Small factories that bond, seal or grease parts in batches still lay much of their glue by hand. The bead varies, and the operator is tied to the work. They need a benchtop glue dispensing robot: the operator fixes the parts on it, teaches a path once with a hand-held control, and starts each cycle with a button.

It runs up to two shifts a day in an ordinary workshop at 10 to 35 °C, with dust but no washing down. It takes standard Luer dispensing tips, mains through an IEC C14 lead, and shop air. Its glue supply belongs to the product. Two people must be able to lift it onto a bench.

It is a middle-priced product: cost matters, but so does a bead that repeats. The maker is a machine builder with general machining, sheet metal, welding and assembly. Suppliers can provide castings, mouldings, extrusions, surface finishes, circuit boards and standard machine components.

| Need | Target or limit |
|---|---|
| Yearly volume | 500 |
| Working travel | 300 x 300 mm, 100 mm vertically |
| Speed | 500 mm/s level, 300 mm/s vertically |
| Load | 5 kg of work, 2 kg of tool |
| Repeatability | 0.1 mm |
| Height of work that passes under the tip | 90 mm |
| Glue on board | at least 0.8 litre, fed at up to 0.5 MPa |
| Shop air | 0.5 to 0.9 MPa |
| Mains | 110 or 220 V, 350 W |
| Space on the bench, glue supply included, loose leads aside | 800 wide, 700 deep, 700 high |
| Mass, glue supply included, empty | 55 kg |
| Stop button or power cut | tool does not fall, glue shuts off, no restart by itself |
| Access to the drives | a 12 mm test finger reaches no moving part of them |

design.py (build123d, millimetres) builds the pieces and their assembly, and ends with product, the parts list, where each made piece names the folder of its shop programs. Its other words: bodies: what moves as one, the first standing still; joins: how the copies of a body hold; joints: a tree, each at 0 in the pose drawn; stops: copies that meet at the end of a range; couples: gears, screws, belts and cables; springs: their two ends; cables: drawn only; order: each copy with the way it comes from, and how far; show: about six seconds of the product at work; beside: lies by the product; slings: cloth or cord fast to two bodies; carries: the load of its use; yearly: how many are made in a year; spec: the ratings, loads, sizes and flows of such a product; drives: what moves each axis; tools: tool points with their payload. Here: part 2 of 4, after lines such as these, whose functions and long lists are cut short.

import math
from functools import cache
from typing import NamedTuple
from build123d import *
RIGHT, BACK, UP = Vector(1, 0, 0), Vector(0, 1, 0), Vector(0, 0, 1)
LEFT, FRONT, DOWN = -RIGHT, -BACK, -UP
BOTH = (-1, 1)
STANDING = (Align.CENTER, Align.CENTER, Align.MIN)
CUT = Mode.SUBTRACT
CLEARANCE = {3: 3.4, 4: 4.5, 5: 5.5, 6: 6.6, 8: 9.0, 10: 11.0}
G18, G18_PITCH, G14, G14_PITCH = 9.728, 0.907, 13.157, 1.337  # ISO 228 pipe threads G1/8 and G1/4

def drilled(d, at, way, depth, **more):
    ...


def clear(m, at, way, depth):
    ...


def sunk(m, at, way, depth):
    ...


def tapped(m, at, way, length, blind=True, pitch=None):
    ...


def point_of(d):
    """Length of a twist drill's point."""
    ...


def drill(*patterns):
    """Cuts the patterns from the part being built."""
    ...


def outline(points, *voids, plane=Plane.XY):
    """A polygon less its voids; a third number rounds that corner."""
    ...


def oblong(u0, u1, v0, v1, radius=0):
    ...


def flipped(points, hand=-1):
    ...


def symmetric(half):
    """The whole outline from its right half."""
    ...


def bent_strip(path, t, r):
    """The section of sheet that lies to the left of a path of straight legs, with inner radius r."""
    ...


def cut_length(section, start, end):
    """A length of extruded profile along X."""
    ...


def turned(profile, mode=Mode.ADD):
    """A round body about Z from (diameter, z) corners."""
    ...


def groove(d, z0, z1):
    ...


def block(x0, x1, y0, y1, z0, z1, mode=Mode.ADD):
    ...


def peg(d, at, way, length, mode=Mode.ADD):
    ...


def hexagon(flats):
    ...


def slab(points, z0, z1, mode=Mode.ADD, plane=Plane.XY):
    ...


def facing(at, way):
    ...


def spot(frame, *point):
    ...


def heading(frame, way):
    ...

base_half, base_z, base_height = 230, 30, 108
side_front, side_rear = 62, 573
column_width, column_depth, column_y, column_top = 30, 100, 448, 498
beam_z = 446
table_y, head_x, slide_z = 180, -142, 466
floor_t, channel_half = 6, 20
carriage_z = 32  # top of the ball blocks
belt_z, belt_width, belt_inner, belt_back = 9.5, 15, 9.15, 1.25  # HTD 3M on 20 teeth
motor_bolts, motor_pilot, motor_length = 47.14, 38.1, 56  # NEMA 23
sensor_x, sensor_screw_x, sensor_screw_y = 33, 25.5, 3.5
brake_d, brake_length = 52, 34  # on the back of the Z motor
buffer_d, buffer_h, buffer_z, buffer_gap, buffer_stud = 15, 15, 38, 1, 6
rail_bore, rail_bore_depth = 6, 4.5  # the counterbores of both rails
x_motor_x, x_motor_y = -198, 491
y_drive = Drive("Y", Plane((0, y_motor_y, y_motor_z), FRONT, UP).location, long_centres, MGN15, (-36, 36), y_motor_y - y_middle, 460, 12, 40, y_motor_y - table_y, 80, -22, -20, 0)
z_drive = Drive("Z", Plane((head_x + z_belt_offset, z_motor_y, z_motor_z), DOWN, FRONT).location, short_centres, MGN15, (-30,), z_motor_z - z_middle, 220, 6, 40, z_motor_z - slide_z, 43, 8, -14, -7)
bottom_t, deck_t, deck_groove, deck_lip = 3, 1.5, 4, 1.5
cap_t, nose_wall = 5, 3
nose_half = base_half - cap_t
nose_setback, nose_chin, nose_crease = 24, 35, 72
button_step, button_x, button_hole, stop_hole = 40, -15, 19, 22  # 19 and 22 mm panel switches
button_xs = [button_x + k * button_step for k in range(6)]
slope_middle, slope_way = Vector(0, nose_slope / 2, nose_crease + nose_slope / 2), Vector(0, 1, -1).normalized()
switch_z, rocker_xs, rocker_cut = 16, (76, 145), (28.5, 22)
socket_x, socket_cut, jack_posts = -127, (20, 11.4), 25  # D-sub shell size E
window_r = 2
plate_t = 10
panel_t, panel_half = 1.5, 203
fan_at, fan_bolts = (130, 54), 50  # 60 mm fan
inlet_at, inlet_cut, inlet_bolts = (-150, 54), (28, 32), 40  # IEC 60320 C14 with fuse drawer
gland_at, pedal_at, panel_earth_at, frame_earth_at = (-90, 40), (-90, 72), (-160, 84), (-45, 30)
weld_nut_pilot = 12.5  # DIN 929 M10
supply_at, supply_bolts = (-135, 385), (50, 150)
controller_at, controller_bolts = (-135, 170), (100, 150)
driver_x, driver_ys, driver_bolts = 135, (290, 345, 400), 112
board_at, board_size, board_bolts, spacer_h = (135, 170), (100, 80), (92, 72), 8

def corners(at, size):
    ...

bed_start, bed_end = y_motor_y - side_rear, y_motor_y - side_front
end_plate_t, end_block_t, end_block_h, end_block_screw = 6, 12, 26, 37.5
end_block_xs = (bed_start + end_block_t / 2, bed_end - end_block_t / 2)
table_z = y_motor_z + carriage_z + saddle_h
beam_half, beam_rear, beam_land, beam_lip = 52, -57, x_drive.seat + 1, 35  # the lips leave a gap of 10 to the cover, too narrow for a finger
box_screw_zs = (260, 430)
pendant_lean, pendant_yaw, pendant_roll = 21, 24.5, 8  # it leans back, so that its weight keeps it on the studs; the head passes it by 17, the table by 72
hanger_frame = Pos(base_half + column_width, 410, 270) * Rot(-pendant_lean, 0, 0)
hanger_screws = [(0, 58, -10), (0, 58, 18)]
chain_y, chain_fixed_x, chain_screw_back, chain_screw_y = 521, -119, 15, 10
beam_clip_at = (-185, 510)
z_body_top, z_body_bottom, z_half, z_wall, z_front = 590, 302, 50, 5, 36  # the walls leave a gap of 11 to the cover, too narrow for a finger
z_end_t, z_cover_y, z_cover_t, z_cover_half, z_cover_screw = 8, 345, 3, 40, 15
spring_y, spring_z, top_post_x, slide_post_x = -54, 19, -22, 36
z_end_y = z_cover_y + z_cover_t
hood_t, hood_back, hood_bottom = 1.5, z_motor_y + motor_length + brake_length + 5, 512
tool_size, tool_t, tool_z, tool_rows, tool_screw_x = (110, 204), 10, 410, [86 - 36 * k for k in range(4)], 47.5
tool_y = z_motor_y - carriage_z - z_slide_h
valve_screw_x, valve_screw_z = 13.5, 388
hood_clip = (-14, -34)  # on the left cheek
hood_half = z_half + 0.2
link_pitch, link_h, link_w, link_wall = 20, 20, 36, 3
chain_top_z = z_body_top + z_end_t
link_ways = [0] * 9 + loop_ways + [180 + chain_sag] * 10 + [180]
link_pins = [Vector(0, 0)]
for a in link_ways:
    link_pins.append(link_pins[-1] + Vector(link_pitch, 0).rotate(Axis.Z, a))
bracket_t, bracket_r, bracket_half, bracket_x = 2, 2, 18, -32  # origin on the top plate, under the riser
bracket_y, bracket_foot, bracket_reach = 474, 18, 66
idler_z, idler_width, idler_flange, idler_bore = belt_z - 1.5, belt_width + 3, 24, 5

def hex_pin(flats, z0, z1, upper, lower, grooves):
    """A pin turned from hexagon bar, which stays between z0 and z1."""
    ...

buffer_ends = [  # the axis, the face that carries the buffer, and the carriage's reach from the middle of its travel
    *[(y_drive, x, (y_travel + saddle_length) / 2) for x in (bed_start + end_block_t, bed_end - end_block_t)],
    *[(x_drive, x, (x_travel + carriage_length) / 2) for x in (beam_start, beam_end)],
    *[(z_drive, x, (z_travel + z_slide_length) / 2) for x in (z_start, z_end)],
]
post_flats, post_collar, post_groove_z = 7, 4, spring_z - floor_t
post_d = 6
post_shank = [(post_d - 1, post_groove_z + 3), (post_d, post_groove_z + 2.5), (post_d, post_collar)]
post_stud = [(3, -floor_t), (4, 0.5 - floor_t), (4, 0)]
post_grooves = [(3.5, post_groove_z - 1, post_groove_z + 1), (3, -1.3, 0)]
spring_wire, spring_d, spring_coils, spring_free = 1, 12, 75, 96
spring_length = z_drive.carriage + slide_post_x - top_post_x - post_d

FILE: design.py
@cache
def make_spring_post():
    return hex_pin(post_flats, 0, post_collar, post_shank, post_stud, post_grooves)


def coil(d, wire, length):
    with BuildPart() as spring:
        turned(oblong(d - 2 * wire, d, 0, length))
    return spring.part


def make_balance_spring():
    return coil(spring_d, spring_wire, spring_length)


# ================================================================ dispensing valve: about its axis, z = 0 under the fluid body
valve_d, valve_z, valve_back, valve_bracket_t = 29, 298, 21, 6
valve_y = tool_y - tool_t - valve_bracket_t - valve_back
fluid_top, barrel_top, valve_cap_t = 28, 82, 6
needle_d, needle_way, needle_lift, seat_z, seat_d = 4, 4.2, 2, -13.5, 2
seat_mouth = 3.4  # needle and seat meet on a 60 degree cone of 6 mm2, seen along the axis
chamber_d, chamber_top, gland_d, gland_depth, spigot_d, spigot_h = 9, 17, 6.4, 2, 10, 2
sleeve_d, sleeve_bore, sleeve_length = spigot_d - 0.04, needle_d + 0.03, 3.9
sleeve_z = fluid_top - spigot_h - sleeve_length - 0.1
inlet_z, port_z, tie_screw_x = 14, 43, 10.5
piston_bore, bore_floor, piston_z, piston_h, cap_thread, cap_thread_h = 20, 39, 48, 8, 22, 7
stop_d, piston_top, port_face = 8, piston_h + 4, 1
nozzle_thread, nozzle_flats, nozzle_hex = 10, 17, 14.5

fluid_outside = [(valve_d - 1, 0), (valve_d, 0.5), (valve_d, fluid_top)]
fluid_upper = [(spigot_d, fluid_top), (spigot_d, sleeve_z), (gland_d, sleeve_z), (gland_d, sleeve_z - gland_depth), (needle_way, sleeve_z - gland_depth)]
fluid_thread, fluid_recess = 8, (12.6, 0.8)
fluid_lower = [(needle_way, chamber_top + point_of(chamber_d - needle_way)), (chamber_d, chamber_top), (chamber_d, fluid_thread), (nozzle_thread, fluid_thread), (nozzle_thread, fluid_recess[1]),
               fluid_recess, (fluid_recess[0], 0)]
fluid_holes = {
    "ties": drilled(CLEARANCE[3], [(s * tie_screw_x, 0, 0) for s in BOTH], UP, fluid_top, bore=6, bore_depth=3.5),
    "inlet": drilled(8.8, [(0, -valve_d / 2, inlet_z)], BACK, 8.5, blind=True, flat=True, thread=G18, thread_depth=7, pitch=G18_PITCH),
    "passage": drilled(4, [(0, 8.5 - valve_d / 2, inlet_z)], BACK, 2.5),
}


def make_fluid_body():
    with BuildPart() as body:
        turned(fluid_outside + fluid_upper + fluid_lower)
        drill(*fluid_holes.values())
    return body.part


cap_thread_z = barrel_top - cap_thread_h - 2
barrel_spigot = [(spigot_d - 0.65, fluid_top - spigot_h), (spigot_d - 0.05, fluid_top - spigot_h + 0.3), (spigot_d - 0.05, fluid_top), (valve_d, fluid_top)]
barrel_mouth = [(25.8, barrel_top), (25.8, barrel_top - 1.2)]
barrel_bore = [(cap_thread - 1, cap_thread_z - 2), (piston_bore, cap_thread_z - 3.5), (piston_bore, bore_floor), (needle_way, bore_floor)]
barrel_gland = [(needle_way, fluid_top), (gland_d, fluid_top), (gland_d, fluid_top - spigot_h)]
barrel_holes = {
    "ties": tapped(3, [(s * tie_screw_x, 0, fluid_top) for s in BOTH], UP, 6.5),
    "port": tapped(5, [(valve_d / 2, 0, port_z)], LEFT, 5, False)._replace(bore=10, bore_depth=port_face),  # spot-faced for the elbow's gasket
}


def make_valve_cylinder():
    thread = [(cap_thread, barrel_top - 1.2), (cap_thread, cap_thread_z), (cap_thread - 1, cap_thread_z)]
    with BuildPart() as barrel:
        turned(barrel_spigot + [(valve_d, barrel_top)] + barrel_mouth + thread + barrel_bore + barrel_gland)
        drill(*barrel_holes.values())
    return barrel.part


cap_top, cap_spigot_z, stop_z = barrel_top + valve_cap_t, barrel_top - cap_thread_h, piston_z + piston_top + needle_lift
cap_outside = [(stop_d - 1, stop_z), (stop_d, stop_z + 0.5), (stop_d, cap_spigot_z), (cap_thread - 1.4, cap_spigot_z), (cap_thread, cap_spigot_z + 0.7), (cap_thread, barrel_top),
               (valve_d, barrel_top), (valve_d, cap_top - 0.5), (valve_d - 1, cap_top)]
valve_cap_holes = {
    "port": tapped(5, [(0, 0, cap_top)], DOWN, 6),
    "spanner": drilled(2.5, [(s * tie_screw_x, 0, cap_top) for s in BOTH], DOWN, 3, blind=True),
}
air_way, cap_relief = 3.5, (cap_thread - 1.4, barrel_top - 1.6, barrel_top)


def make_valve_cap():
    with BuildPart() as cap:
        turned([(air_way, stop_z), *cap_outside, (air_way, cap_top)])
        groove(*cap_relief)
        drill(*valve_cap_holes.values())
    return cap.part


piston_d, piston_groove = piston_bore - 0.1, (16.5, 2.75, 5.25)
piston_outside = [(piston_d - 1, 0), (piston_d, 0.5), (piston_d, piston_h - 0.5), (piston_d - 1, piston_h), (stop_d, piston_h), (stop_d, piston_top - 0.5), (stop_d - 1, piston_top)]
piston_hole = tapped(3, [(0, 0, 0)], UP, 7)  # blind, so that no air passes the piston's seal


def make_piston():
    with BuildPart() as piston:
        turned([(0, 0), *piston_outside, (0, piston_top)])
        groove(*piston_groove)
        drill(piston_hole)
    return piston.part


needle_cone = 1 / math.tan(math.radians(30)) / 2  # length of a 60 degree point, for each millimetre of diameter
seat_foot = seat_z - (seat_mouth - seat_d) * needle_cone
needle_point = [(d, seat_z + (d - seat_mouth) * needle_cone) for d in (1, needle_d)]
needle_stud = [(2.2, piston_z + 6), (3, piston_z + 5.6), (3, piston_z), (needle_d, piston_z)]
needle_relief = (2.2, piston_z, piston_z + 1.3)
needle_flats, needle_flat_z, needle_flat_h = 3.2, piston_z - 6, 5  # for a spanner; they lie in the air cylinder and never enter a seal


def make_needle():
    with BuildPart() as needle:
        turned([(0, needle_point[0][1]), *needle_point, *needle_stud[::-1], (0, needle_stud[0][1])])
        groove(*needle_relief)
        for s in BOTH:
            block(-needle_d, needle_d, s * needle_flats / 2, s * needle_d, needle_flat_z, needle_flat_z + needle_flat_h, CUT)
    return needle.part


def make_guide_sleeve():
    with BuildPart() as sleeve:
        turned(oblong(sleeve_bore, sleeve_d, 0, sleeve_length))
    return sleeve.part


valve_spring_d, valve_spring_wire, valve_spring_coils, valve_spring_free = 14, 1.7, 5, 27  # 62 N on the seat, against 6 N of glue and some 30 N of seal drag
valve_spring_length = cap_spigot_z - piston_z - piston_h


def make_valve_spring():
    return coil(valve_spring_d, valve_spring_wire, valve_spring_length)


luer_top, luer_end, luer_d, luer_taper = -21, -28.5, 4, 0.06  # ISO 80369-7 male Luer cone
nozzle_upper = [(nozzle_thread - 1.4, 6), (nozzle_thread, 5.3), (nozzle_thread, 0)]
nozzle_lower = [(luer_d, luer_end), (luer_d + luer_taper * (luer_top - luer_end), luer_top), (nozzle_thread - 1.4, luer_top), (nozzle_thread, luer_top + 0.7), (nozzle_thread, -nozzle_hex)]
nozzle_reliefs, nozzle_bore = [(nozzle_thread - 1.4, z, z + 1.6) for z in (0, -nozzle_hex - 1.6)], 6


def make_nozzle():
    with BuildPart() as nozzle:
        add(hex_pin(nozzle_flats, -nozzle_hex, 0, nozzle_upper, nozzle_lower, nozzle_reliefs))
        turned([(0, 6), (nozzle_bore, 6), (nozzle_bore, seat_z), (seat_mouth, seat_z), (seat_d, seat_foot), (seat_d, luer_end), (0, luer_end)], CUT)
    return nozzle.part


tip_nut_top, tip_nut_end, tip_flange_z = -nozzle_hex - 1.5, -35, -25
tip_nut_outside = [(8.5, tip_nut_end), (13.5, tip_nut_end + 7), (13.5, tip_nut_top - 0.5), (12.5, tip_nut_top)]
tip_nut_thread, tip_nut_hole = 7, 6.9  # passes a hub of up to 6.73 (ISO 80369-7), and bears on its 7.8 lugs


def make_tip_nut():
    with BuildPart() as nut:
        turned(tip_nut_outside + [(nozzle_thread, tip_nut_top), (nozzle_thread, tip_nut_top - tip_nut_thread), (nozzle_thread - 1, tip_nut_top - tip_nut_thread),
                                  (nozzle_thread - 1, tip_flange_z), (tip_nut_hole, tip_flange_z), (tip_nut_hole, tip_nut_end)])
    return nut.part


clamp_z, clamp_t, clamp_half, clamp_front, clamp_screw_x = 350, 10, 26, 19.5, 18
valve_bracket_holes = {
    "tool plate": clear(4, [(s * valve_screw_x, 0, valve_bracket_t) for s in BOTH], DOWN, valve_bracket_t),
    "clamp": sunk(4, [(s * clamp_screw_x, clamp_z + clamp_t / 2 - valve_screw_z, 0) for s in BOTH], UP, valve_bracket_t),
}


def valve_bracket_blank():
    return outline(symmetric([(24, -46, 2), (24, 6, 5), (11.5, 46, 2)]))


def make_valve_bracket():
    with BuildPart() as bracket:
        extrude(valve_bracket_blank(), valve_bracket_t)
        drill(*valve_bracket_holes.values())
    return bracket.part


clamp_bore = valve_d + 0.1
valve_clamp_holes = {
    "valve": drilled(clamp_bore, [(0, 0, clamp_t)], DOWN, clamp_t),
    "bracket": tapped(4, [(s * clamp_screw_x, valve_back, clamp_t / 2) for s in BOTH], FRONT, 9),
    "lock": tapped(4, [(0, -clamp_front, clamp_t / 2)], BACK, 5.5, False),
}


def valve_clamp_blank():
    return outline(symmetric([(clamp_half, valve_back), (clamp_half, -10), (18, -clamp_front)]))


def make_valve_clamp():
    with BuildPart() as clamp:
        extrude(valve_clamp_blank(), clamp_t)
        drill(*valve_clamp_holes.values())
    return clamp.part


# ================================================================ air box: along X from its foot, Y across, Z toward its face
box_half, box_y, box_bottom, box_top, box_wall, box_plate_t = 42, 450, 218, 473, 2.5, 3
box_x, box_depth = -base_half - column_width - box_half, column_y + column_depth - box_y
box_z, box_length = box_bottom + box_plate_t, box_top - box_bottom - 2 * box_plate_t
box_bosses = [(s * (box_half - 5), z) for s in BOTH for z in (-5.5, 5 - box_depth)]
gauge_z, outlet_z, outlet_step, regulator_z, box_button = 436.5, 386, 20, 339.5, (20, 253)
box_back_screws = [(s * (box_half - 5), z) for s in BOTH for z in (240, 451)]
solenoid_at, solenoid_screws = (0, 300), (-9, 9)
air_inlet_at, box_gland_at = (-15, 378), (15, 232)


def box_section():
    inner = box_half - box_wall
    half = [(box_half - 9, -box_wall), (box_half - 9, -9.5, 1), (inner, -9.5, 1), (inner, 9 - box_depth, 1), (box_half - 9, 9 - box_depth, 1), (box_half - 9, -box_depth), (box_half, -box_depth), (box_half, 0, 3),
            (box_half - 6.4, 0), (box_half - 7, -0.6), (box_half - 7.6, 0)]
    return [symmetric(half)]


box_holes = {
    "gauge": drilled(41, [(gauge_z - box_z, 0, 0)], DOWN, box_wall),
    "regulator": drilled(30.5, [(regulator_z - box_z, 0, 0)], DOWN, box_wall),
    "outlets": drilled(12.5, [(outlet_z - box_z, k * outlet_step, 0) for k in (-1, 0, 1)], DOWN, box_wall),
    "button": drilled(16.5, [(box_button[1] - box_z, -box_button[0], 0)], DOWN, box_wall),
    "back": tapped(3, [(z - box_z, y, -box_depth) for y, z in box_back_screws], UP, 9, False),
    "foot": tapped(3, [(0, *p) for p in box_bosses], RIGHT, 7),
    "top": tapped(3, [(box_length, *p) for p in box_bosses], LEFT, 7),
}


def make_air_box():
    with BuildPart() as case:
        cut_length(box_section(), 0, box_length)
        drill(*box_holes.values())
    return case.part


def box_cap_blank():
    return outline(symmetric([(box_half, -box_depth), (box_half, 0, 3)]))


box_cap_holes = {"case": sunk(3, [(*p, box_plate_t) for p in box_bosses], DOWN, box_plate_t)}


@cache
def make_box_cap():
    with BuildPart() as cap:
        extrude(box_cap_blank(), box_plate_t)
        drill(*box_cap_holes.values())
    return cap.part


box_column_screws = [(box_half + column_width / 2, z) for z in box_screw_zs]
box_back_holes = {"solenoid": tapped(3, [(solenoid_at[0], solenoid_at[1] + z, box_plate_t) for z in solenoid_screws], DOWN, box_plate_t, False)}


def box_back_blank():
    with BuildSketch() as back:
        add(outline(oblong(-box_half, box_half + column_width - 1, box_bottom, box_top, 2)))
        for d, places in ((CLEARANCE[3], box_back_screws), (CLEARANCE[4], box_column_screws), (12.5, (air_inlet_at, box_gland_at))):
            with Locations(*places):
                Circle(d / 2, mode=CUT)
    return back.sketch


def make_box_back():
    with BuildPart() as back:
        extrude(box_back_blank(), box_plate_t)
        drill(*box_back_holes.values())
    return back.part


# ================================================================ pressure tank
tank_at, tank_turn = (-374, 312), -20
tank_d, tank_wall, tank_h, tank_floor_z, tank_floor_t = 108, 4, 135, 4, 5
lid_d, lid_t, lid_chamfer, ear_reach, ear_half, ear_slot = 118, 10, 1, 79, 15, 9
gasket_in, gasket_out, gasket_t, gasket_squeeze, lid_groove = 96, 109, 2, 0.35, 3
lid_groove_ds = (gasket_in + 2, gasket_out + 3)  # the gasket is stretched over the groove's inner wall, and stays in the lifted lid
lid_z = tank_h + gasket_t - gasket_squeeze - lid_groove
swing_r, swing_z, lug_t, lug_gap, lug_half = 66, 80, 4, 12, 13.5
lid_ports = {"regulator": (-9, -36), "outlet": (0, 0), "vent": (35, 7), "relief": (-3, 36)}


def make_tank_shell():
    with BuildPart() as shell:
        turned(oblong(tank_d - 2 * tank_wall, tank_d, 0, tank_h))
    return shell.part


def tank_floor_blank():
    with BuildSketch() as floor:
        Circle(tank_d / 2 - tank_wall - 0.1)
    return floor.sketch


def make_tank_floor():
    with BuildPart() as floor:
        extrude(tank_floor_blank(), tank_floor_t)
    return floor.part


def lug_blank():
    root = math.sqrt((tank_d / 2) ** 2 - (lug_gap / 2) ** 2) - swing_r
    with BuildSketch() as lug:
        add(outline([(root, -lug_half), (11, 1.5 - lug_half, 3), (13, lug_half, 3), (root, lug_half)]))
        Circle(8.3 / 2, mode=CUT)
    return lug.sketch


@cache
def make_tank_lug():
    with BuildPart() as lug:
        extrude(lug_blank(), lug_t)
    return lug.part


def lid_blank():
    with BuildSketch() as lid:
        Circle(lid_d / 2)
        Rectangle(2 * ear_reach, 2 * ear_half)
        fillet([v for v in lid.vertices() if abs(abs(v.Y) - ear_half) < 0.01 and abs(v.X) < lid_d / 2], 16)
        with Locations(*[(s * (swing_r + 10), 0) for s in BOTH]):
            SlotCenterToCenter(20, ear_slot, mode=CUT)
        fillet([v for v in lid.vertices() if abs(v.X) > ear_reach - 0.01], 3)
    return lid.sketch


lid_holes = {"ports": tapped(G14, [Vector(*p, lid_t).rotate(Axis.Z, -tank_turn) for p in lid_ports.values()], DOWN, lid_t, False, G14_PITCH)}


def make_tank_lid():
    with BuildPart() as lid:
        extrude(lid_blank(), lid_t)
        chamfer(lid.edges().group_by(Axis.Z)[-1], lid_chamfer)
        turned(oblong(*lid_groove_ds, 0, lid_groove), CUT)
        drill(*lid_holes.values())
    return lid.part


def make_gasket():
    with BuildPart() as gasket:
        turned(oblong(gasket_in, gasket_out, 0, gasket_t))
    return gasket.part


# ================================================================ pendant hanger and interface board
hanger_t, hanger_r, hanger_leg, hanger_flange, hanger_low, hanger_high = 3, 3, 66, 33, -30, 26
hanger_way = Vector(1, 0).rotate(Axis.Z, pendant_yaw)
flange_frame = Rot(0, 0, pendant_yaw)
pendant_place = Pos(36.5, 0, -103) * Rot(0, -pendant_roll, 0)  # its back lies on the flange
keyholes, keyhole_d, keyhole_drop = [(0, 82), (0, 118)], 10, 7  # with the studs' coned heads they find each other from 3 aside
hanger_studs = [spot(flange_frame * pendant_place, x, 0, z) for x, z in keyholes]
stud_way = heading(flange_frame, BACK)
hanger_holes = {"studs": tapped(3, hanger_studs, stud_way, hanger_t, False)}


def make_pendant_hanger():
    with BuildPart() as hanger:
        slab(bent_strip([(0, hanger_leg), (0, 0), tuple(hanger_way * hanger_flange)[:2]], hanger_t, hanger_r), hanger_low, hanger_high)
        drill(clear(3, hanger_screws, RIGHT, hanger_t), *hanger_holes.values())
    return hanger.part


board_t, board_r = 1.6, 2
# The interface board's sockets, along its rear and front edges. Only the three drives' are alike, so no plug fits a wrong one
terminals = {name: (x, 34) for name, x in {"supply": -32, "Y drive": -15.5, "X drive": -1.5, "Z drive": 12.5, "solenoid": 25.5, "brake": 36}.items()}
terminals |= {name: (x, -34) for name, x in {"fan": -33, "stop": -20, "enable": -7, "controller": 22}.items()}
socket_pegs = [(terminals["brake"][0], 35.3), (terminals["stop"][0], -33.3)]  # Micro-Fit and Mini-Fit


def make_interface_board():
    with BuildPart() as board:
        with BuildSketch():
            RectangleRounded(*board_size, board_r)
            with Locations(*corners((0, 0), board_bolts)):
                Circle(3.2 / 2, mode=CUT)
            with Locations(*socket_pegs):
                Circle(3 / 2, mode=CUT)
        extrude(amount=board_t)
    return board.part


# ================================================================ bought: fasteners
SCREWS = {  # standard, then head diameter, head height and key for each thread
    "Cap screw": ("ISO4762", {3: (5.5, 3, 2.5), 4: (7, 4, 3), 5: (8.5, 5, 4), 6: (10, 6, 5)}),
    "Button screw": ("ISO7380", {3: (5.7, 1.65, 2), 4: (7.6, 2.2, 2.5), 5: (9.5, 2.75, 3)}),
    "Countersunk screw": ("ISO10642", {3: (6.72, 1.86, 2), 4: (8.96, 2.48, 2.5)}),
    "Set screw": ("ISO4026", {3: (3, 2.6, 1.5), 4: (4, 3.8, 2)}),
}
NUTS = {3: (5.5, 2.4), 4: (7, 3.2), 10: (16, 8.4)}
LOCK_WASHERS = {3: (3.2, 6, 0.4), 4: (4.3, 8, 0.5)}  # DIN 6797 A: bore, diameter and thickness


@cache
def make_screw(kind, m, length):
    d, h, key = SCREWS[kind][1][m]
    head = {"Cap screw": [(m, 0), (d, 0), (d, 0.9 * h), (0.9 * d, h)], "Button screw": [(m, 0), (d, 0), (d, 0.15 * h), (0.8 * d, 0.65 * h), (0.55 * d, h)],
            "Countersunk screw": [(m, -h), (d, 0)], "Set screw": [(m, 0)]}[kind]
    top = head[-1][1]
    with BuildPart() as screw:
        turned([(0, -length), (0.8 * m, -length), (m, 0.1 * m - length), *head, (0, top)])
        slab(hexagon(key), top - 0.6 * h, top, CUT)
    return screw.part


@cache
def make_lock_washer(m):
    bore, d, t = LOCK_WASHERS[m]
    with BuildPart() as washer:
        turned(oblong(bore, d, 0, t))
        with PolarLocations(d / 2, 8):
            Box(0.45 * m, 0.3 * m, 2, mode=CUT)
    return washer.part


@cache
def make_sems_screw(m, length):  # a button screw whose rolled thread keeps a toothed lock washer captive, drawn as one piece
    with BuildPart() as screw:
        add(make_lock_washer(m))
        with Locations((0, 0, LOCK_WASHERS[m][2])):
            add(make_screw("Button screw", m, length))
    return screw.part


@cache
def make_nut(m, flats, h):
    with BuildPart() as nut:
        slab(hexagon(flats), 0, h)
        peg(m, (0, 0, 0), UP, h, CUT)
    return nut.part


@cache
def make_weld_nut():
    with BuildPart() as nut:
        slab(hexagon(17), 0, 8)
        peg(weld_nut_pilot, (0, 0, 0), DOWN, 1.15)
        peg(10, (0, 0, 8), DOWN, 10, CUT)
    return nut.part


@cache
def make_ring(bore, d, h):
    with BuildPart() as ring:
        turned(oblong(bore, d, 0, h))
    return ring.part


@cache
def make_dowel(d, length):
    with BuildPart() as dowel:
        turned([(0, 0), (0.8 * d, 0), (d, 0.1 * d), (d, length - 0.1 * d), (0.8 * d, length), (0, length)])
    return dowel.part


@cache
def make_e_clip(groove, d, t):
    with BuildPart() as clip:
        turned(oblong(groove, d, 0, t))
        block(0, d, -0.42 * groove, 0.42 * groove, 0, t, CUT)
    return clip.part


@cache
def make_o_ring(bore, cord):
    with BuildPart() as ring:
        Torus((bore + cord) / 2, cord / 2)
    return ring.part


@cache
def make_round(*profile):
    """A plain round bought part."""
    with BuildPart() as part:
        turned(list(profile))
    return part.part


# ================================================================ bought: guides and drives
def rail_outline(g, play=0.0):
    w, h = g.rail_w / 2 + play, g.rail_h + play
    return symmetric([(w, 0), (w, h - 4 - play), (w - 1, h - 3 - play), (w, h - 2 - play), (w, h)])


def make_rail(axis):
    g = axis.guide
    count = round((axis.screw_xs[-1] - axis.screw_xs[0]) / g.pitch) + 1
    with BuildPart() as rail:
        cut_length([rail_outline(g)], -axis.rail_length / 2, axis.rail_length / 2)
        drill(drilled(3.5, [(axis.screw_xs[0] + k * g.pitch, 0, g.rail_h) for k in range(count)], DOWN, g.rail_h, bore=rail_bore, bore_depth=rail_bore_depth))
    return rail.part


def block_threads(g):
    return [((a * g.along / 2, b * g.across / 2, g.height), (a * g.along / 2, b * g.across / 2, g.height - g.tap_depth)) for a in BOTH for b in BOTH]


@cache
def make_ball_block(g):
    with BuildPart() as slider:
        block(7 - g.block_l / 2, g.block_l / 2 - 7, -g.block_w / 2, g.block_w / 2, g.gap, g.height)
        block(-g.block_l / 2, g.block_l / 2, 0.5 - g.block_w / 2, g.block_w / 2 - 0.5, g.gap, g.height - 0.5)
        slab(rail_outline(g, 0.04), -g.block_l, g.block_l, CUT, Plane.YZ)
        drill(drilled(3, [mouth for mouth, _ in block_threads(g)], DOWN, g.tap_depth))
    return slider.part


motor_half, motor_flange, shaft_d, shaft_flat, shaft_length = 28.2, 5, 8, 3.5, 24
motor_plug = (motor_half + 6, 0, 8 - motor_length)


@cache
def make_stator():
    with BuildPart() as stator:
        slab(oblong(-motor_half, motor_half, -motor_half, motor_half, 4), -motor_length, 0)
        for x, y in corners((0, 0), (2 * motor_half - 4, 2 * motor_half - 4)):
            slab(oblong(x - 7.5, x + 7.5, y - 7.5, y + 7.5, 4.5), -motor_length, -motor_flange, CUT)
        peg(motor_pilot, (0, 0, 0), UP, 1.6)
        block(motor_half - 1, motor_plug[0], -8, 8, motor_plug[2] - 4, motor_plug[2] + 4)
        drill(drilled(5, [(*p, 0) for p in corners((0, 0), (motor_bolts, motor_bolts))], DOWN, motor_flange))
        turned([(0, -52), (shaft_d + 0.06, -52), (shaft_d + 0.06, -43.1), (35, -43.1), (35, -12.9), (shaft_d + 0.06, -12.9), (shaft_d + 0.06, 2), (0, 2)], CUT)
    return stator.part


@cache
def make_rotor():
    with BuildPart() as rotor:
        turned([(0, -51), (shaft_d, -51), (shaft_d, -43), (34.5, -43), (34.5, -13), (shaft_d, -13), (shaft_d, shaft_length - 0.5), (shaft_d - 1, shaft_length), (0, shaft_length)])
        block(shaft_flat, shaft_d, -shaft_d, shaft_d, 3, shaft_length, CUT)
    return rotor.part


brake_plug = (brake_d / 2 + 4, 0, -motor_length - brake_length / 2)


def make_brake():
    """Spring-applied: it holds the shaft whenever its coil is off."""
    with BuildPart() as brake:
        turned([(0, -motor_length), (brake_d, -motor_length), (brake_d, -motor_length - brake_length, 2), (0, -motor_length - brake_length)])
        peg(6, brake_plug, LEFT, 6)
    return brake.part


hub_d, hub_z, set_screw_z = 16, 2.2, 5.1


def toothed_wheel():
    """Twenty teeth between two flanges."""
    with BuildSketch(Plane.XY.offset(idler_z + 1)) as teeth:
        Circle(belt_inner)
        with PolarLocations(belt_inner - 0.25, 20):
            Circle(0.95, mode=CUT)
    extrude(teeth.sketch, idler_width - 2, dir=UP)
    for z in (idler_z, idler_z + idler_width - 1):
        peg(idler_flange, (0, 0, z), UP, 1)


@cache
def make_pulley():
    with BuildPart() as pulley:
        toothed_wheel()
        peg(hub_d, (0, 0, hub_z), UP, idler_z - hub_z)
        peg(shaft_d, (0, 0, 0), UP, carriage_z, CUT)
        for way in (RIGHT, BACK):
            peg(3, (0, 0, set_screw_z), way, hub_d, CUT)
    return pulley.part


idler_race = 7  # the inner rings of its two bearings, with their spacer


@cache
def make_idler():
    low, high = idler_z, idler_z + idler_width
    with BuildPart() as idler:
        toothed_wheel()
        turned([(0, low), (11, low), (11, low + 0.5), (idler_race + 0.06, low + 0.5), (idler_race + 0.06, high - 0.5), (11, high - 0.5), (11, high), (0, high)], CUT)
    return idler.part


@cache
def make_buffer():
    return make_round((0, -buffer_stud), (4, -buffer_stud), (4, 0), (buffer_d, 0), (buffer_d, buffer_h, 1), (0, buffer_h))


@cache
def make_belt(centres):
    with BuildPart() as belt:
        with BuildSketch(Plane.XY.offset(belt_z)), Locations((centres / 2, 0)):
            SlotCenterToCenter(centres, 2 * (belt_inner + belt_back))
            SlotCenterToCenter(centres, 2 * belt_inner, mode=CUT)
        extrude(amount=belt_width)
    return belt.part


sensor_foot = 2.5


@cache
def make_home_sensor():
    with BuildPart() as sensor:
        block(sensor_x - 3, sensor_x + 3, -6.7, 6.7, floor_t, floor_t + 13)
        block(sensor_x - 3, sensor_x + 3, -3, 3, floor_t + 5, floor_t + 13, CUT)
        block(sensor_screw_x - 3, sensor_x, -6.7, 6.7, floor_t, floor_t + sensor_foot)
        drill(drilled(3.2, [(sensor_screw_x, s * sensor_screw_y, floor_t) for s in BOTH], UP, sensor_foot))
    return sensor.part


def make_cable_chain():
    """In the XY plane, from its first pin."""
    links = [Location(p, (0, 0, a)) for p, a in zip(link_pins, link_ways)]
    half, inner = link_h / 2, link_w / 2 - link_wall
    with BuildSketch() as cheek:
        with Locations(*links), Locations((link_pitch / 2, 0)):
            Rectangle(link_pitch, link_h)
        with Locations(*link_pins):
            Circle(half - 0.1)
        for end in (links[0], links[-1] * Pos(link_pitch, 0) * Rot(0, 0, 180)):
            with Locations(end), Locations((-10, -half + 3.5)):
                Rectangle(20, 7)
    with BuildSketch() as seam:
        Circle(half - 0.4)
        Circle(half - 1.3, mode=CUT)
        Rectangle(link_h, link_h, align=(Align.MAX, Align.CENTER), mode=CUT)
        Circle(2.5)
    with BuildSketch() as seams:
        with Locations(*links):
            add(seam.sketch)
    with BuildSketch() as bars:
        with Locations(*links):
            with Locations((link_pitch / 2, 1 - half)):
                Rectangle(16, 2)
            with Locations((link_pitch / 2, half - 1)):
                Rectangle(12, 2)
        for end in (links[0], links[-1] * Pos(link_pitch, 0) * Rot(0, 180, 0)):
            with Locations(end), Locations((-10, 1.5 - half)):
                Rectangle(20, 3)
    with BuildSketch() as leads:  # three leads and three tubes, side by side
        with Locations(*links), Locations((link_pitch / 2, 0)):
            Rectangle(link_pitch + 1, 5)
    with BuildPart() as chain:
        for s in BOTH:
            extrude(Pos(0, 0, s * inner) * cheek.sketch, link_wall, dir=UP * s)
            extrude(Pos(0, 0, s * link_w / 2) * seams.sketch, 0.8, dir=DOWN * s, mode=CUT)
        extrude(Pos(0, 0, -inner) * bars.sketch, 2 * inner, dir=UP)
        extrude(Pos(0, 0, 1 - inner) * leads.sketch, 2 * inner - 1, dir=UP)
        drill(clear(3, [(-chain_screw_back, -half, s * chain_screw_y) for s in BOTH], BACK, 3))
        drill(clear(3, [link_pins[-1] + Vector(-chain_screw_back, half, s * chain_screw_y) for s in BOTH], FRONT, 3))
    return chain.part


# ================================================================ bought: switches and electrics. Panel parts have the panel's face at z = 0, their bodies below
def make_foot_pad():
    return make_round((0, 0), (47, 0, 1), (47, 8, 1), (21, 18), (13, 18), (13, 8), (0, 8))


def make_foot_stud():
    return make_round((0, 8), (13, 8), (13, 15), (8, 17), (8, 19), (10, 20), (10, 50), (0, 50))


def switch_body(d, head):
    return make_round((0, -30), (10, -30), (10, -24), (d - 2, -24), (d - 2, -14), (d, -14), (d, 0), *head)


def make_push_button():
    return switch_body(button_hole, [(22, 0), (22, 0.6), (17.5, 2), (14.4, 2), (14.4, 1), (14, 1), (14, 2.6, 0.5), (0, 2.6)])


def make_start_button():
    return switch_body(button_hole, [(22, 0), (22, 0.6), (17.5, 2), (15.5, 2), (15.5, 0.5), (0, 0.5)])


def make_start_lens():
    return make_round((0, 0.5), (15.5, 0.5), (15.5, 2.3), (11, 2.3), (11, 2), (10, 2), (10, 2.3), (0, 2.3))


def make_stop_button():
    return switch_body(stop_hole, [(25, 0), (25, 7), (20, 7), (20, 10), (29.5, 12), (29.5, 19, 2), (0, 20.5)])


def make_box_button():
    return switch_body(16, [(19, 0), (19, 5), (14, 5), (14, 9), (23, 11), (23, 17, 2.5), (0, 18.5)])


rocker_tabs, tab_root, tab_length, receptacle_length = corners((0, 0), (11, 11)), -16, 7, 20  # a pole lies along the rocker: tabs 0 and 2, tabs 1 and 3


@cache
def make_receptacle():  # for a 6.3 tab, insulated all over
    with BuildPart() as sleeve:
        slab(oblong(-2, 2, -4, 4, 1), -12, 0)
        peg(4, (0, 0, -12), DOWN, receptacle_length - 12)
        block(-0.38, 0.38, -3, 3, -tab_length - 0.5, 0, CUT)  # its spring grips the 0.8 tab
    return sleeve.part


@cache
def make_rocker_frame():
    w, h = rocker_cut[0] / 2 - 0.1, rocker_cut[1] / 2 - 0.1
    with BuildPart() as frame:
        slab(oblong(-16, 16, -12.5, 12.5, 1), 0, 2)
        slab(oblong(-w, w, -h, h, window_r), tab_root, 0)
        slab(oblong(-11.2, 11.2, -9, 9), -2, 2, CUT)
        for s in BOTH:
            block(s * (w - 2), s * (w - 0.8), -h, h, -12, -0.2, CUT)
            block(s * (w - 2), s * w, -h, h, -0.8, -0.2, CUT)
            slab(flipped([(w - 0.2, -nose_wall), (w + 0.6, -nose_wall), (w - 0.2, -nose_wall - 5)], s), -4, 4, plane=Plane.XZ)
        for x, y in rocker_tabs:
            block(x - 0.4, x + 0.4, y - 3, y + 3, tab_root - tab_length, tab_root)
    return frame.part


@cache
def make_rocker():
    with BuildPart() as rocker:
        slab([(-11.2, -2), (11.2, -2), (11.2, 6.5, 0.8), (0, 3.5, 20), (-11.2, 3, 0.5)], -9, 9, plane=Plane.XZ)
    return rocker.part


def d_shell(grow=0.0):
    return [(-8.5 - grow, 4.2 + grow, 2), (8.5 + grow, 4.2 + grow, 2), (7.2 + grow, -4.2 - grow, 2), (-7.2 - grow, -4.2 - grow, 2)]


post_h = 6


@cache
def make_d_socket():  # IEC 60807-3, shell size E
    with BuildPart() as socket:
        slab(oblong(-15.5, 15.5, -6.25, 6.25, 1), 0, 1)
        slab(d_shell(), 1, post_h + 1)
        slab(oblong(-9.65, 9.65, -5.35, 5.35, 2), -9, 0)
        drill(drilled(3.2, [(s * jack_posts / 2, 0, 1) for s in BOTH], DOWN, 1))
    return socket.part


@cache
def make_hex_post(h, stud, m=3, flats=5):
    """Hexagon spacer, male and female."""
    with BuildPart() as post:
        slab(hexagon(flats), 0, h)
        peg(m, (0, 0, 0), DOWN, stud)
        peg(m, (0, 0, h), DOWN, min(h - 1, 2.5 * m), CUT)
    return post.part


plug_flange, plug_neck, plug_end = post_h + 8, 26, 34


@cache
def make_d_plug():
    with BuildPart() as plug:
        slab(oblong(-16.5, 16.5, -7.5, 7.5, 2.5), post_h + 1, plug_flange)
        slab([(-9, plug_flange), (9, plug_flange), (9, plug_neck, 4), (-9, plug_neck, 4)], -7, 7, plane=Plane.XZ)
        slab(d_shell(0.6), 2, post_h + 1)
        slab(d_shell(), 2, post_h + 1, CUT)
        peg(7, (0, 0, plug_neck), UP, plug_end - plug_neck)
        for k in range(3):
            peg(10 - k, (0, 0, plug_neck + 2.7 * k), UP, 1.8)
        drill(drilled(3.2, [(s * jack_posts / 2, 0, plug_flange) for s in BOTH], DOWN, plug_flange - post_h - 1))
    return plug.part


def make_thumb_screw():
    return make_round((0, -11), (3, -11), (3, 0), (6, 0), (6, 22, 1), (0, 22))


def make_mains_inlet():
    with BuildPart() as inlet:
        slab(oblong(-25.5, 25.5, -18, 18, 4), 0, 3)
        slab(oblong(-13.8, 13.8, -15.8, 15.8, 2), -22, 0)
        slab(symmetric([(12, -4), (12, 7), (7, 12)]), -14, 3, CUT)
        block(-11, 11, -14, -7, 2, 3, CUT)
        for x, y in ((-7, 2), (7, 2), (0, 6)):
            block(x - 1, x + 1, y - 2, y + 2, -28, 0)
        drill(clear(3, [(s * inlet_bolts / 2, 0, 3) for s in BOTH], DOWN, 3))
    return inlet.part


def make_fan():
    with BuildPart() as fan:
        slab(oblong(-30, 30, -30, 30, 4), 0, 15)
        turned(oblong(26, 57, 0, 15), CUT)
        with PolarLocations(0, 4, 45):
            Box(29, 2.5, 2, align=(Align.MIN, Align.CENTER, Align.MIN))
        with Locations((0, 0, 8.5)), PolarLocations(19.5, 7):
            Box(15, 13, 1, rotation=(35, 0, 0))
        drill(clear(4, [(*p, 0) for p in corners((0, 0), (fan_bolts, fan_bolts))], UP, 15))
    return fan.part


@cache
def make_gland():
    with BuildPart() as gland:
        turned([(6, -8), (12, -8), (12, 7), (16.7, 7), (16.7, 17), (12, 22), (6, 22)])
        slab(hexagon(15), 0, 3.5)
        peg(6, (0, 0, 0), UP, 3.5, CUT)
    return gland.part


def make_pedal_socket():
    return make_round((0, -14), (8, -14), (8, -8), (12, -8), (12, 0), (15, 0), (15, 2), (12, 2), (12, 8), (9.5, 8), (9.5, 1), (0, 1))


supply_size = (115, 215, 30)

def make_power_supply():
    w, l, h = supply_size[0] / 2, supply_size[1] / 2, supply_size[2]
    with BuildPart() as supply:
        block(-w, w, -l, l, 0, h)
        block(2 - w, w - 2, l - 16, l, 6, h, CUT)
        block(-43, 43, l - 15, l - 2, 6, 18)
        with Locations((0, l - 8.5, 18)), GridLocations(9.5, 0, 9, 1):
            Box(7.5, 13, 6, mode=CUT)
        with Locations((0, -45, h)), GridLocations(0, 7, 1, 8):
            Box(52, 3.5, 3, mode=CUT)
        drill(drilled(4, [(*p, 0) for p in corners((0, 0), supply_bolts)], UP, 5))
    return supply.part


unit_foot, driver_h, controller_h = 3, 76, 28


@cache
def make_stepper_driver():
    with BuildPart() as driver:
        block(-59.5, 59.5, -17, 17, 0, unit_foot)
        block(-51, 51, -17, 17, 0, driver_h)
        with Locations((0, 17, driver_h / 2 + unit_foot)), GridLocations(7, 0, 14, 1):
            Box(4.5, 16, driver_h, mode=CUT)
        for x0, x1 in ((-45, -18), (10, 45)):
            block(x0, x1, -10, 2, driver_h, driver_h + 9)
        drill(clear(3, [(s * driver_bolts / 2, 0, 0) for s in BOTH], UP, unit_foot))
    return driver.part


def make_controller():
    with BuildPart() as controller:
        block(-55, 55, -80, 80, 0, unit_foot)
        block(-55, 55, -70, 70, 0, 12)
        block(-40, 40, -70, 70, 0, controller_h)
        with Locations((0, 0, 12)), GridLocations(96, 33, 2, 4):
            Box(10, 29, 12, align=STANDING)
        block(-15, 15, -74, -70, 10, 22)
        drill(clear(3, [(*p, 0) for p in corners((0, 0), controller_bolts)], UP, unit_foot))
    return controller.part


lug_sheet, lock_washer_t = 0.8, LOCK_WASHERS[4][2]


@cache
def make_earth_lug():
    with BuildPart() as lug:
        peg(9, (0, 0, 0), UP, lug_sheet)
        block(0, 12, -2, 2, 0, lug_sheet)
        peg(4.5, (8, 0, 2.4), RIGHT, 9)
        peg(4.3, (0, 0, 0), UP, lug_sheet, CUT)
    return lug.part


# ================================================================ bought: air and glue fittings, with their threads below z = 0
# The R threads are tapered and seal on PTFE tape in the parallel ports; they are drawn straight, and the M5 fittings without their gaskets
def make_regulator():
    with BuildPart() as regulator:
        slab(oblong(-18, 18, -18, 18, 5), -40, -14)
        turned([(0, -14), (34, -14), (34, 0), (30, 0), (30, 10), (0, 10)])
        for way, d in ((BACK, G14), (FRONT, G14), (RIGHT, G18)):
            peg(d, Vector(0, 0, -27) + way * 18, -way, 9, CUT)
        peg(5, (0, -10, -27), BACK, 20, CUT)
    return regulator.part


@cache
def make_regulator_knob():
    with BuildPart() as knob:
        turned([(0, 10), (28, 10), (27, 38, 2), (0, 38)])
        with Locations((0, 0, 18)), PolarLocations(14.6, 12):
            Cylinder(1.6, 20, align=STANDING, mode=CUT)
    return knob.part


gauge_well = [(38, 5), (38, 3.5), (36, 3.5), (36, 0), (0, 0)]


def make_panel_gauge():
    return make_round((0, -30), (8, -30), (8, -20), (40, -20), (40, 0), (45, 0), (45, 3, 1), (41, 5), *gauge_well)


def make_tank_gauge():
    return make_round((0, -31), (G18, -31), (G18, -22), (13, -22), (13, -16), (42, -16, 2), (42, 5, 1), *gauge_well)


@cache
def make_gauge_dial():
    with BuildPart() as dial:
        peg(36, (0, 0, 0), UP, 1)
        with Locations((0, 0, 1)), PolarLocations(15, 21, -45, 270, endpoint=True):
            Box(3.5, 0.6, 0.6, mode=CUT)
    return dial.part


@cache
def make_gauge_pointer():
    with BuildPart() as pointer:
        peg(4, (0, 0, 1), UP, 2)
        slab([(-8, -1.2), (15, -0.3), (15, 0.3), (-8, 1.2)], 2, 2.6)
    return pointer.part


tube_d = 5


@cache
def make_bulkhead():
    with BuildPart() as union:
        turned([(0, -16), (12, -16), (12, 8), (9, 8), (9, 10), (11, 10), (11, 11), (0, 11)])
        slab(hexagon(16), 0, 4)
        peg(tube_d, (0, 0, -16), UP, 27, CUT)
    return union.part


@cache
def make_elbow(thread, stud, flats, rise, reach, d):
    """Push-in elbow: its tube leaves along +X."""
    with BuildPart() as elbow:
        peg(thread, (0, 0, 0), DOWN, stud)
        slab(hexagon(flats), 0, 5)
        peg(d - 1, (0, 0, 5), UP, rise - 5)
        slab(oblong(-d / 2, d / 2, -d / 2 + 0.2, d / 2 - 0.2, d / 2 - 1), rise - d / 2 - 0.5, rise + d / 2 - 1)
        peg(d - 2, (0, 0, rise), RIGHT, reach - 2)
        peg(d, (d / 2 + 1, 0, rise), RIGHT, reach - d / 2 - 3)
        peg(2.5, (0, 0, -stud), UP, stud + rise + 1, CUT)
        peg(tube_d, (0, 0, rise), RIGHT, reach, CUT)
    return elbow.part


air_elbow, large_elbow, small_elbow = (5, 3.5, 8, 22.5, 23, 11), (G14, 8, 14, 20, 20, 13), (G18, 5.5, 10, 9, 21, 10)
throttle_rise, throttle_reach = 9, 19


def make_glue_elbow():
    """A compression elbow: a hexagon nut draws the tube onto it."""
    rise, reach = small_elbow[3:5]
    with BuildPart() as elbow:
        add(make_elbow(*small_elbow))
        nut = Plane((reach - 8, 0, rise), BACK, RIGHT)
        extrude(outline(hexagon(11), hexagon(7), plane=nut), 7, dir=RIGHT)
    return elbow.part


def make_throttle():
    with BuildPart() as throttle:
        turned([(0, -3.5), (5, -3.5), (5, 0), (8, 0), (8, 2), (10.5, 2), (10.5, 15), (0, 15)])
        slab(hexagon(7), 15, 18)
        turned([(0, 18), (3, 18), (3, 22), (7, 22), (7, 27, 1), (0, 27)])
        peg(9.5, (0, 0, throttle_rise), RIGHT, throttle_reach - 2)
        peg(11, (throttle_reach - 2, 0, throttle_rise), RIGHT, 1.5)
        peg(2.5, (0, 0, -3.5), UP, throttle_rise + 4.5, CUT)
        peg(tube_d, (0, 0, throttle_rise), RIGHT, throttle_reach, CUT)
    return throttle.part


tip_end = -55


def make_tip_hub():
    cone = lambda z: luer_d + luer_taper * (z - luer_end)
    return make_round((cone(-23.5), -23.5), (7.8, -23.5), (7.8, tip_flange_z), (6, tip_flange_z), (4.4, tip_nut_end), (2, -43.5), (0.9, -43.5), (0.9, -36), (cone(-31), -31))


def make_tip_cannula():
    with BuildPart() as cannula:
        with BuildLine(Plane.XZ) as path:
            FilletPolyline((0, -38), (0, tip_end + 4), (-3, tip_end), radius=3)
        with BuildSketch(Plane.XY.offset(-38)):
            Circle(0.45)
            Circle(0.3, mode=CUT)
        sweep(path=path.line)
    return cannula.part


solenoid_t = 18


def make_solenoid_valve():
    with BuildPart() as valve:
        block(-13.5, 13.5, -28, 28, 0, solenoid_t)
        block(-14, 14, -58, -28, 0, 22)
        for x, ys in ((13.5, (-8, 8)), (-13.5, (-15, 0, 15))):
            for y in ys:
                peg(11, (x, y, solenoid_t / 2), RIGHT * math.copysign(1, x), 7)
        drill(clear(3, [(0, y, 0) for y in solenoid_screws], UP, solenoid_t))
    return valve.part


nipple_h, cock_h, cock_square = 14, 26, (11, 14, -2, 2, 9, 13)


def make_nipple():
    with BuildPart() as nipple:
        turned(oblong(7, G14, -8, nipple_h + 8))
        slab(hexagon(14), 4, 10)
        peg(7, (0, 0, 0), UP, nipple_h, CUT)
    return nipple.part


def make_vent_cock():
    with BuildPart() as cock:
        turned([(0, -8), (G14, -8), (G14, 4), (15.5, 4), (15.5, cock_h - 8), (0, cock_h - 8)])
        slab(hexagon(16), cock_h - 8, cock_h)
        peg(9, (0, 0, 11), LEFT, 13)
        peg(9, (0, 0, 11), RIGHT, 11)
        block(*cock_square)
        peg(6.5, (cock_square[1], 0, 11), RIGHT, 1.5)  # the head of the lever's screw
        peg(G14, (0, 0, cock_h), DOWN, 9, CUT)
        peg(6, (0, 0, -8), UP, cock_h, CUT)
    return cock.part


def make_vent_lever():
    with BuildPart() as lever:
        slab([(-5, 7, 3), (22, 8, 3), (22, 15, 3), (-5, 16, 3)], 11, 14, plane=Plane.YZ)
        block(*cock_square, CUT)
    return lever.part


def make_relief_valve():
    with BuildPart() as relief:
        turned([(0, -8), (G14, -8), (G14, 2), (11, 2), (11, 20), (3, 20), (3, 24), (0, 24)])
        slab(hexagon(14), 2, 7)
        with Locations((0, 0, 28)):
            Torus(5, 0.8, rotation=(0, 90, 0))
    return relief.part


def make_outlet_fitting():
    with BuildPart() as fitting:
        turned([(0, -8), (G14, -8), (G14, 4), (12, 4), (12, 12), (0, 12)])
        slab(hexagon(14), 4, 9)
        peg(tube_d, (0, 0, -8), UP, 20, CUT)
    return fitting.part


@cache
def make_swing_bolt():  # DIN 444 M8 x 80
    with BuildPart() as bolt:
        peg(8, (0, 0, 0), UP, 80)
        peg(18, (0, -4.5, 0), BACK, 9)
        peg(8.1, (0, -4.5, 0), BACK, 9, CUT)
    return bolt.part


@cache
def make_eye_nut():
    with BuildPart() as nut:
        turned([(0, 0), (21, 0), (21, 3), (16, 8.5), (0, 8.5)])
        with Locations((0, 0, 19.5)):
            Torus(15, 3.6, rotation=(90, 0, 0))
        peg(8, (0, 0, 0), UP, 19, CUT)
    return nut.part


clevis_grip = lug_gap + 2 * lug_t


def make_clevis_pin():  # 8 mm, grooved for a DIN 6799 clip
    return make_round((0, 2.5), (12, 2.5, 1), (12, 0), (7.95, 0), (7.95, -clevis_grip - 0.2), (6, -clevis_grip - 0.2), (6, -clevis_grip - 0.95), (7.95, -clevis_grip - 0.95), (7.95, -clevis_grip - 3), (0, -clevis_grip - 3))


clip_loop = 12


@cache
def make_tube_clip():
    with BuildPart() as clip:
        peg(clip_loop + 2.4, (-5, -14, clip_loop / 2 + 1.2), RIGHT, 10)
        block(-5, 5, -14, 6, 0, 2)
        peg(clip_loop, (-5, -14, clip_loop / 2 + 1.2), RIGHT, 10, CUT)
        peg(CLEARANCE[4], (0, 0, 0), UP, 2, CUT)
    return clip.part


def make_grommet(hole, wall):
    bore, flange, lip = hole - 3, hole + 4, 2
    return make_round((bore, -lip), (hole, -lip), (hole + 2, 0), (hole, 0), (hole, wall), (flange, wall), (flange, wall + lip, 0.8), (bore, wall + lip))


# ================================================================ bought: the pendant, lying on its back with its foot at the origin
pendant_h, pendant_t, pendant_seam, pendant_wall = 208, 26, 12, 2
screen_at, screen_size, pad_size, pad_y = 166, (64, 50), (61, 108), 79
key_columns = [(k - 1.5) * 14.4 for k in range(4)]
keys = [(-21, 125, 13, 11), (0, 125, 19, 11), (21, 125, 13, 11)] + [(x, 110 - 14 * j, 12.6, 12.4) for j in range(3) for x in key_columns] + [(x, 68 - 11.7 * j, 12.6, 10) for j in range(4) for x in key_columns]
loop_half, loop_z, chin_y, chin_fall = 31, (9, 17), 22, 1.8


def pendant_outline(inset=0):
    half = [(37 - inset, 4 + inset, 6), (38 - inset, 92 + inset / 3, 45), (52 - inset, 124 + inset / 3, 25), (52 - inset, pendant_h - 6 - inset, 6)]
    return [(0, inset - 1, 160), *half, (0, pendant_h + 1 - inset, 180), *flipped(half)[::-1]]


def pendant_case():
    with BuildPart() as case:
        slab(pendant_outline(), 0, pendant_t)
        fillet(case.edges().group_by(Axis.Z)[0] + case.edges().group_by(Axis.Z)[-1], 3.5)
        slab(pendant_outline(pendant_wall + 0.5), pendant_wall, pendant_t - pendant_wall - 1, CUT)
        block(-16.8, 16.8, -2, post_h + 2, pendant_t / 2 - 7.8, pendant_t / 2 + 7.8, CUT)
        for s in BOTH:
            block(s * (loop_half - 8), s * loop_half, pendant_h - 12, pendant_h, *loop_z, CUT)
    return case.part


def make_pendant_back():
    with BuildPart() as back:
        add(pendant_case())
        split(bisect_by=Plane.XY.offset(pendant_seam), keep=Keep.BOTTOM)
        for x, y in keyholes:
            with BuildSketch():
                with Locations((x, y - keyhole_drop)):
                    Circle(keyhole_d / 2)
                with Locations((x, y - 0.2 - keyhole_drop / 2)):
                    SlotCenterToCenter(keyhole_drop, 4.4, rotation=90)
            extrude(amount=pendant_wall, mode=CUT)
        for p in corners((0, 100), (56, 160)):
            peg(6, (*p, pendant_wall), UP, pendant_seam - pendant_wall)
    return back.part


def make_pendant_front():
    w, h = screen_size[0] / 2, screen_size[1] / 2
    with BuildPart() as front:
        add(pendant_case())
        split(bisect_by=Plane.XY.offset(pendant_seam), keep=Keep.TOP)
        loft([outline(oblong(-w - g, w + g, screen_at - h - g, screen_at + h + g), plane=Plane.XY.offset(z)) for g, z in ((0, pendant_t - 3), (3.5, pendant_t))], mode=CUT)
        slab(oblong(-pad_size[0] / 2 - 1, pad_size[0] / 2 + 1, pad_y - pad_size[1] / 2, pad_y + pad_size[1] / 2 + 1, 4), pendant_t - 0.6, pendant_t, CUT)
        with BuildSketch(Plane.YZ):  # below the keys the face falls toward the foot
            Polygon((chin_y, pendant_t), (-2, pendant_t), (-2, pendant_t - chin_fall), align=None)
        extrude(amount=pendant_h, both=True, mode=CUT)
        with BuildSketch(Plane.XY.offset(pendant_t)):
            for x, y, a, b in keys:
                with Locations((x, y)):
                    RectangleRounded(a, b, 2)
        extrude(amount=-3, mode=CUT)
    return front.part


def make_pendant_keys():
    with BuildPart() as mat:
        block(-pad_size[0] / 2, pad_size[0] / 2, pad_y - pad_size[1] / 2, pad_y + pad_size[1] / 2, pendant_seam + board_t, pendant_t - 3)
        with BuildSketch(Plane.XY.offset(pendant_t - 3)):
            for x, y, a, b in keys:
                with Locations((x, y)):
                    RectangleRounded(a - 0.6, b - 0.6, 1.8)
        extrude(amount=3.6)
    return mat.part


def make_pendant_display():
    with BuildPart() as display:
        block(-36, 36, screen_at - 28, screen_at + 28, pendant_seam + board_t, pendant_t - 3)
    return display.part


def make_pendant_board():
    with BuildPart() as board:
        slab(symmetric([(32, 16), (33, 105), (45, 130), (45, 194)]), pendant_seam, pendant_seam + board_t)
        for x, y, w in ((0, 70, 22), (-12, 110, 12), (14, 110, 12)):
            block(x - w / 2, x + w / 2, y - w / 2, y + w / 2, pendant_seam - 1.5, pendant_seam)
    return board.part


def make_pendant_socket():
    with BuildPart() as socket:
        slab(oblong(-15.5, 15.5, -6.25, 6.25, 1), -7, 1)
        slab(d_shell(), 1, post_h + 1)
        for s in BOTH:
            peg(5, (s * jack_posts / 2, 0, 1), UP, post_h)
            peg(3, (s * jack_posts / 2, 0, 2), UP, post_h, CUT)
    return socket.part


def make_pendant_loop():
    root, top = pendant_h - 12, pendant_h + 16
    half = [(loop_half, root), (loop_half, pendant_h - 2), (loop_half - 3.5, top, 6)]
    eye = [(loop_half - 8, root), (loop_half - 8, pendant_h - 2), (loop_half - 10, top - 8, 3), (8, top - 8, 3)]
    with BuildPart() as loop:
        slab(half + flipped(half)[::-1] + flipped(eye) + [(0, top - 5, 8)] + eye[::-1], *loop_z)
    return loop.part


def make_hanger_stud():  # M3 shoulder screw
    with BuildPart() as stud:
        turned([(0, -3), (3, -3), (3, 0), (4, 0), (4, pendant_wall + 0.5), (6.8, pendant_wall + 0.5), (6.8, pendant_wall + 1), (3.6, pendant_wall + 3), (0, pendant_wall + 3)])
        slab(hexagon(2), pendant_wall + 1.5, pendant_wall + 3, CUT)
    return stud.part


# ================================================================ places
def upright(x, y, z):
    """A plate that stands across the machine with its Z toward the front."""
    return Plane((x, y, z), RIGHT, FRONT).location


base_frame = Pos(0, 0, base_z)
side_frames = {s: Pos(s * base_half, side_front, base_z) * Rot(0, 0, 90) for s in BOTH}
cap_frames = {s: Plane((s * nose_half, 0, base_z), BACK * s, RIGHT * s).location for s in BOTH}
front_frame, rear_frame = upright(0, side_front, base_z), upright(0, side_rear + plate_t, base_z)
panel_frame = rear_frame * Pos(0, 0, -panel_t)
end_block_frames = [y_drive.frame * Plane((x - end_block_t / 2, 0, y_drive.seat), BACK, RIGHT).location for x in end_block_xs]
end_plate_frames = [y_drive.frame * Plane((x, 0, 0), BACK * s, RIGHT * s).location for s, x in zip(BOTH, (bed_start, bed_end))]
table_frame = Pos(0, table_y, table_z)
column_frames = {s: Plane((s * base_half, column_y, base_z), UP, LEFT).location for s in BOTH}
column_cap_frames = [Pos(s * (base_half + column_width / 2), column_y + column_depth / 2, z) * Rot(0, turn, 0) for z, turn in ((column_top, 0), (base_z, 180)) for s in BOTH]
beam_back_frame, beam_cover_frame = upright(0, x_motor_y - beam_rear + panel_t, beam_z), upright(0, column_y, beam_z)
z_end_frames = {True: Pos(head_x, z_end_y, z_body_top), False: Pos(head_x, z_end_y, z_body_bottom - z_end_t)}
z_cover_frame = Plane((head_x, z_end_y, (z_body_top + z_body_bottom) / 2), DOWN, FRONT).location
tool_frame = upright(head_x, tool_y, tool_z)
hood_frame = Pos(head_x, hood_back - hood_t, z_body_top)
clip_frames = [hood_frame * Plane((-hood_half - hood_t, *hood_clip), BACK, LEFT).location, Pos(*beam_clip_at, column_top) * Rot(0, 0, 180)]
buffer_frames = [axis.frame * facing((x, axis.buffer_y, buffer_z), RIGHT if x < 0 else LEFT) for axis, x, _ in buffer_ends]
chain_frame = upright(chain_fixed_x, chain_y, column_top + link_h / 2)
bracket_frame = Pos(head_x + bracket_x, bracket_y, chain_top_z)
top_post_frame = z_drive.frame * Pos(top_post_x, spring_y, floor_t)
slide_post_frame = z_drive.carriage_frame * Pos(slide_post_x, spring_y, 0) * Rot(180, 0, 0)
spring_frame = z_drive.frame * facing((top_post_x + post_d / 2, spring_y, spring_z), RIGHT)
valve_frame = Pos(head_x, valve_y, valve_z)
valve_bracket_frame, clamp_frame = upright(head_x, tool_y - tool_t, valve_screw_z), Pos(head_x, valve_y, clamp_z)
throttle_frame = valve_frame * Pos(0, 0, cap_top) * Rot(0, 0, 180)
air_elbow_frame = valve_frame * Plane((valve_d / 2 - port_face, 0, port_z), UP, RIGHT).location
glue_elbow_frame = valve_frame * Plane((0, -valve_d / 2, inlet_z), RIGHT, FRONT).location * Rot(0, 0, 78)
box_frame = Plane((box_x, box_y, box_z), UP, FRONT).location
box_cap_frames = [Pos(box_x, box_y, box_z + box_length) * Rot(0, 0, 180), Pos(box_x, box_y, box_z) * Rot(180, 0, 0)]
box_back_frame = upright(box_x, box_y + box_depth + box_plate_t, 0)
solenoid_frame = box_back_frame * Pos(*solenoid_at, box_plate_t)
pendant_frame = hanger_frame * flange_frame * pendant_place * Rot(90, 0, 0)
board_frame = Pos(*board_at, base_z + bottom_t + spacer_h)
tank_frame = Pos(*tank_at, 0) * Rot(0, 0, tank_turn)
swing_frames = [tank_frame * Rot(0, 0, a) * Pos(swing_r, 0, swing_z) for a in (0, 180)]
lid_top = lid_z + lid_t
port_frames = {name: Pos(tank_at[0] + x, tank_at[1] + y, lid_top) for name, (x, y) in lid_ports.items()}


def outside(frame, at):
    """A place on the rear face of an upright plate."""
    return frame * Pos(*at, 0) * Rot(0, 180, 0)


def behind(place, wall):
    """The place of a nut behind a panel."""
    return place * Pos(0, 0, -wall) * Rot(180, 0, 0)


def on_box(x, z):
    return upright(box_x + x, box_y, z)


def on_floor(at):
    return Pos(*at, base_z + bottom_t)


button_frames = [base_frame * Plane(slope_middle + RIGHT * x, RIGHT, -slope_way).location for x in button_xs]
rocker_frames = [upright(x, nose_setback, base_z + switch_z) for x in rocker_xs]
socket_frames = [upright(socket_x, nose_setback, base_z + switch_z), pendant_frame * Plane((0, post_h + 3, pendant_t / 2), RIGHT, FRONT).location]
bulkhead_frames = [on_box(k * outlet_step, outlet_z) for k in (-1, 0, 1)] + [outside(box_back_frame, air_inlet_at)]
gland_frames = [outside(panel_frame, gland_at), outside(box_back_frame, box_gland_at)]
regulator_frames = [on_box(0, regulator_z) * Pos(0, 0, -box_wall), port_frames["regulator"] * Plane((-27, 0, nipple_h + 18), FRONT, LEFT).location]
gauge_frames = [on_box(0, gauge_z), port_frames["regulator"] * upright(0, -41, nipple_h + 18)]
large_elbow_frames = [port_frames["regulator"] * Pos(0, 0, nipple_h + 36) * Rot(0, 0, -32), port_frames["vent"] * Pos(0, 0, cock_h) * Rot(0, 0, -48),
                     regulator_frames[0] * Plane((0, 18, -27), DOWN, BACK).location * Rot(0, 0, 20), regulator_frames[0] * Plane((0, -18, -27), DOWN, FRONT).location * Rot(0, 0, -40)]
gauge_elbow_frame = regulator_frames[0] * Plane((18, 0, -27), BACK, RIGHT).location
bundle_frames = [Plane((-268, 446, 535), BACK - RIGHT * 0.7, RIGHT + BACK * 0.7).location, Plane((-231, 360, 497), FRONT + UP, FRONT + DOWN).location]
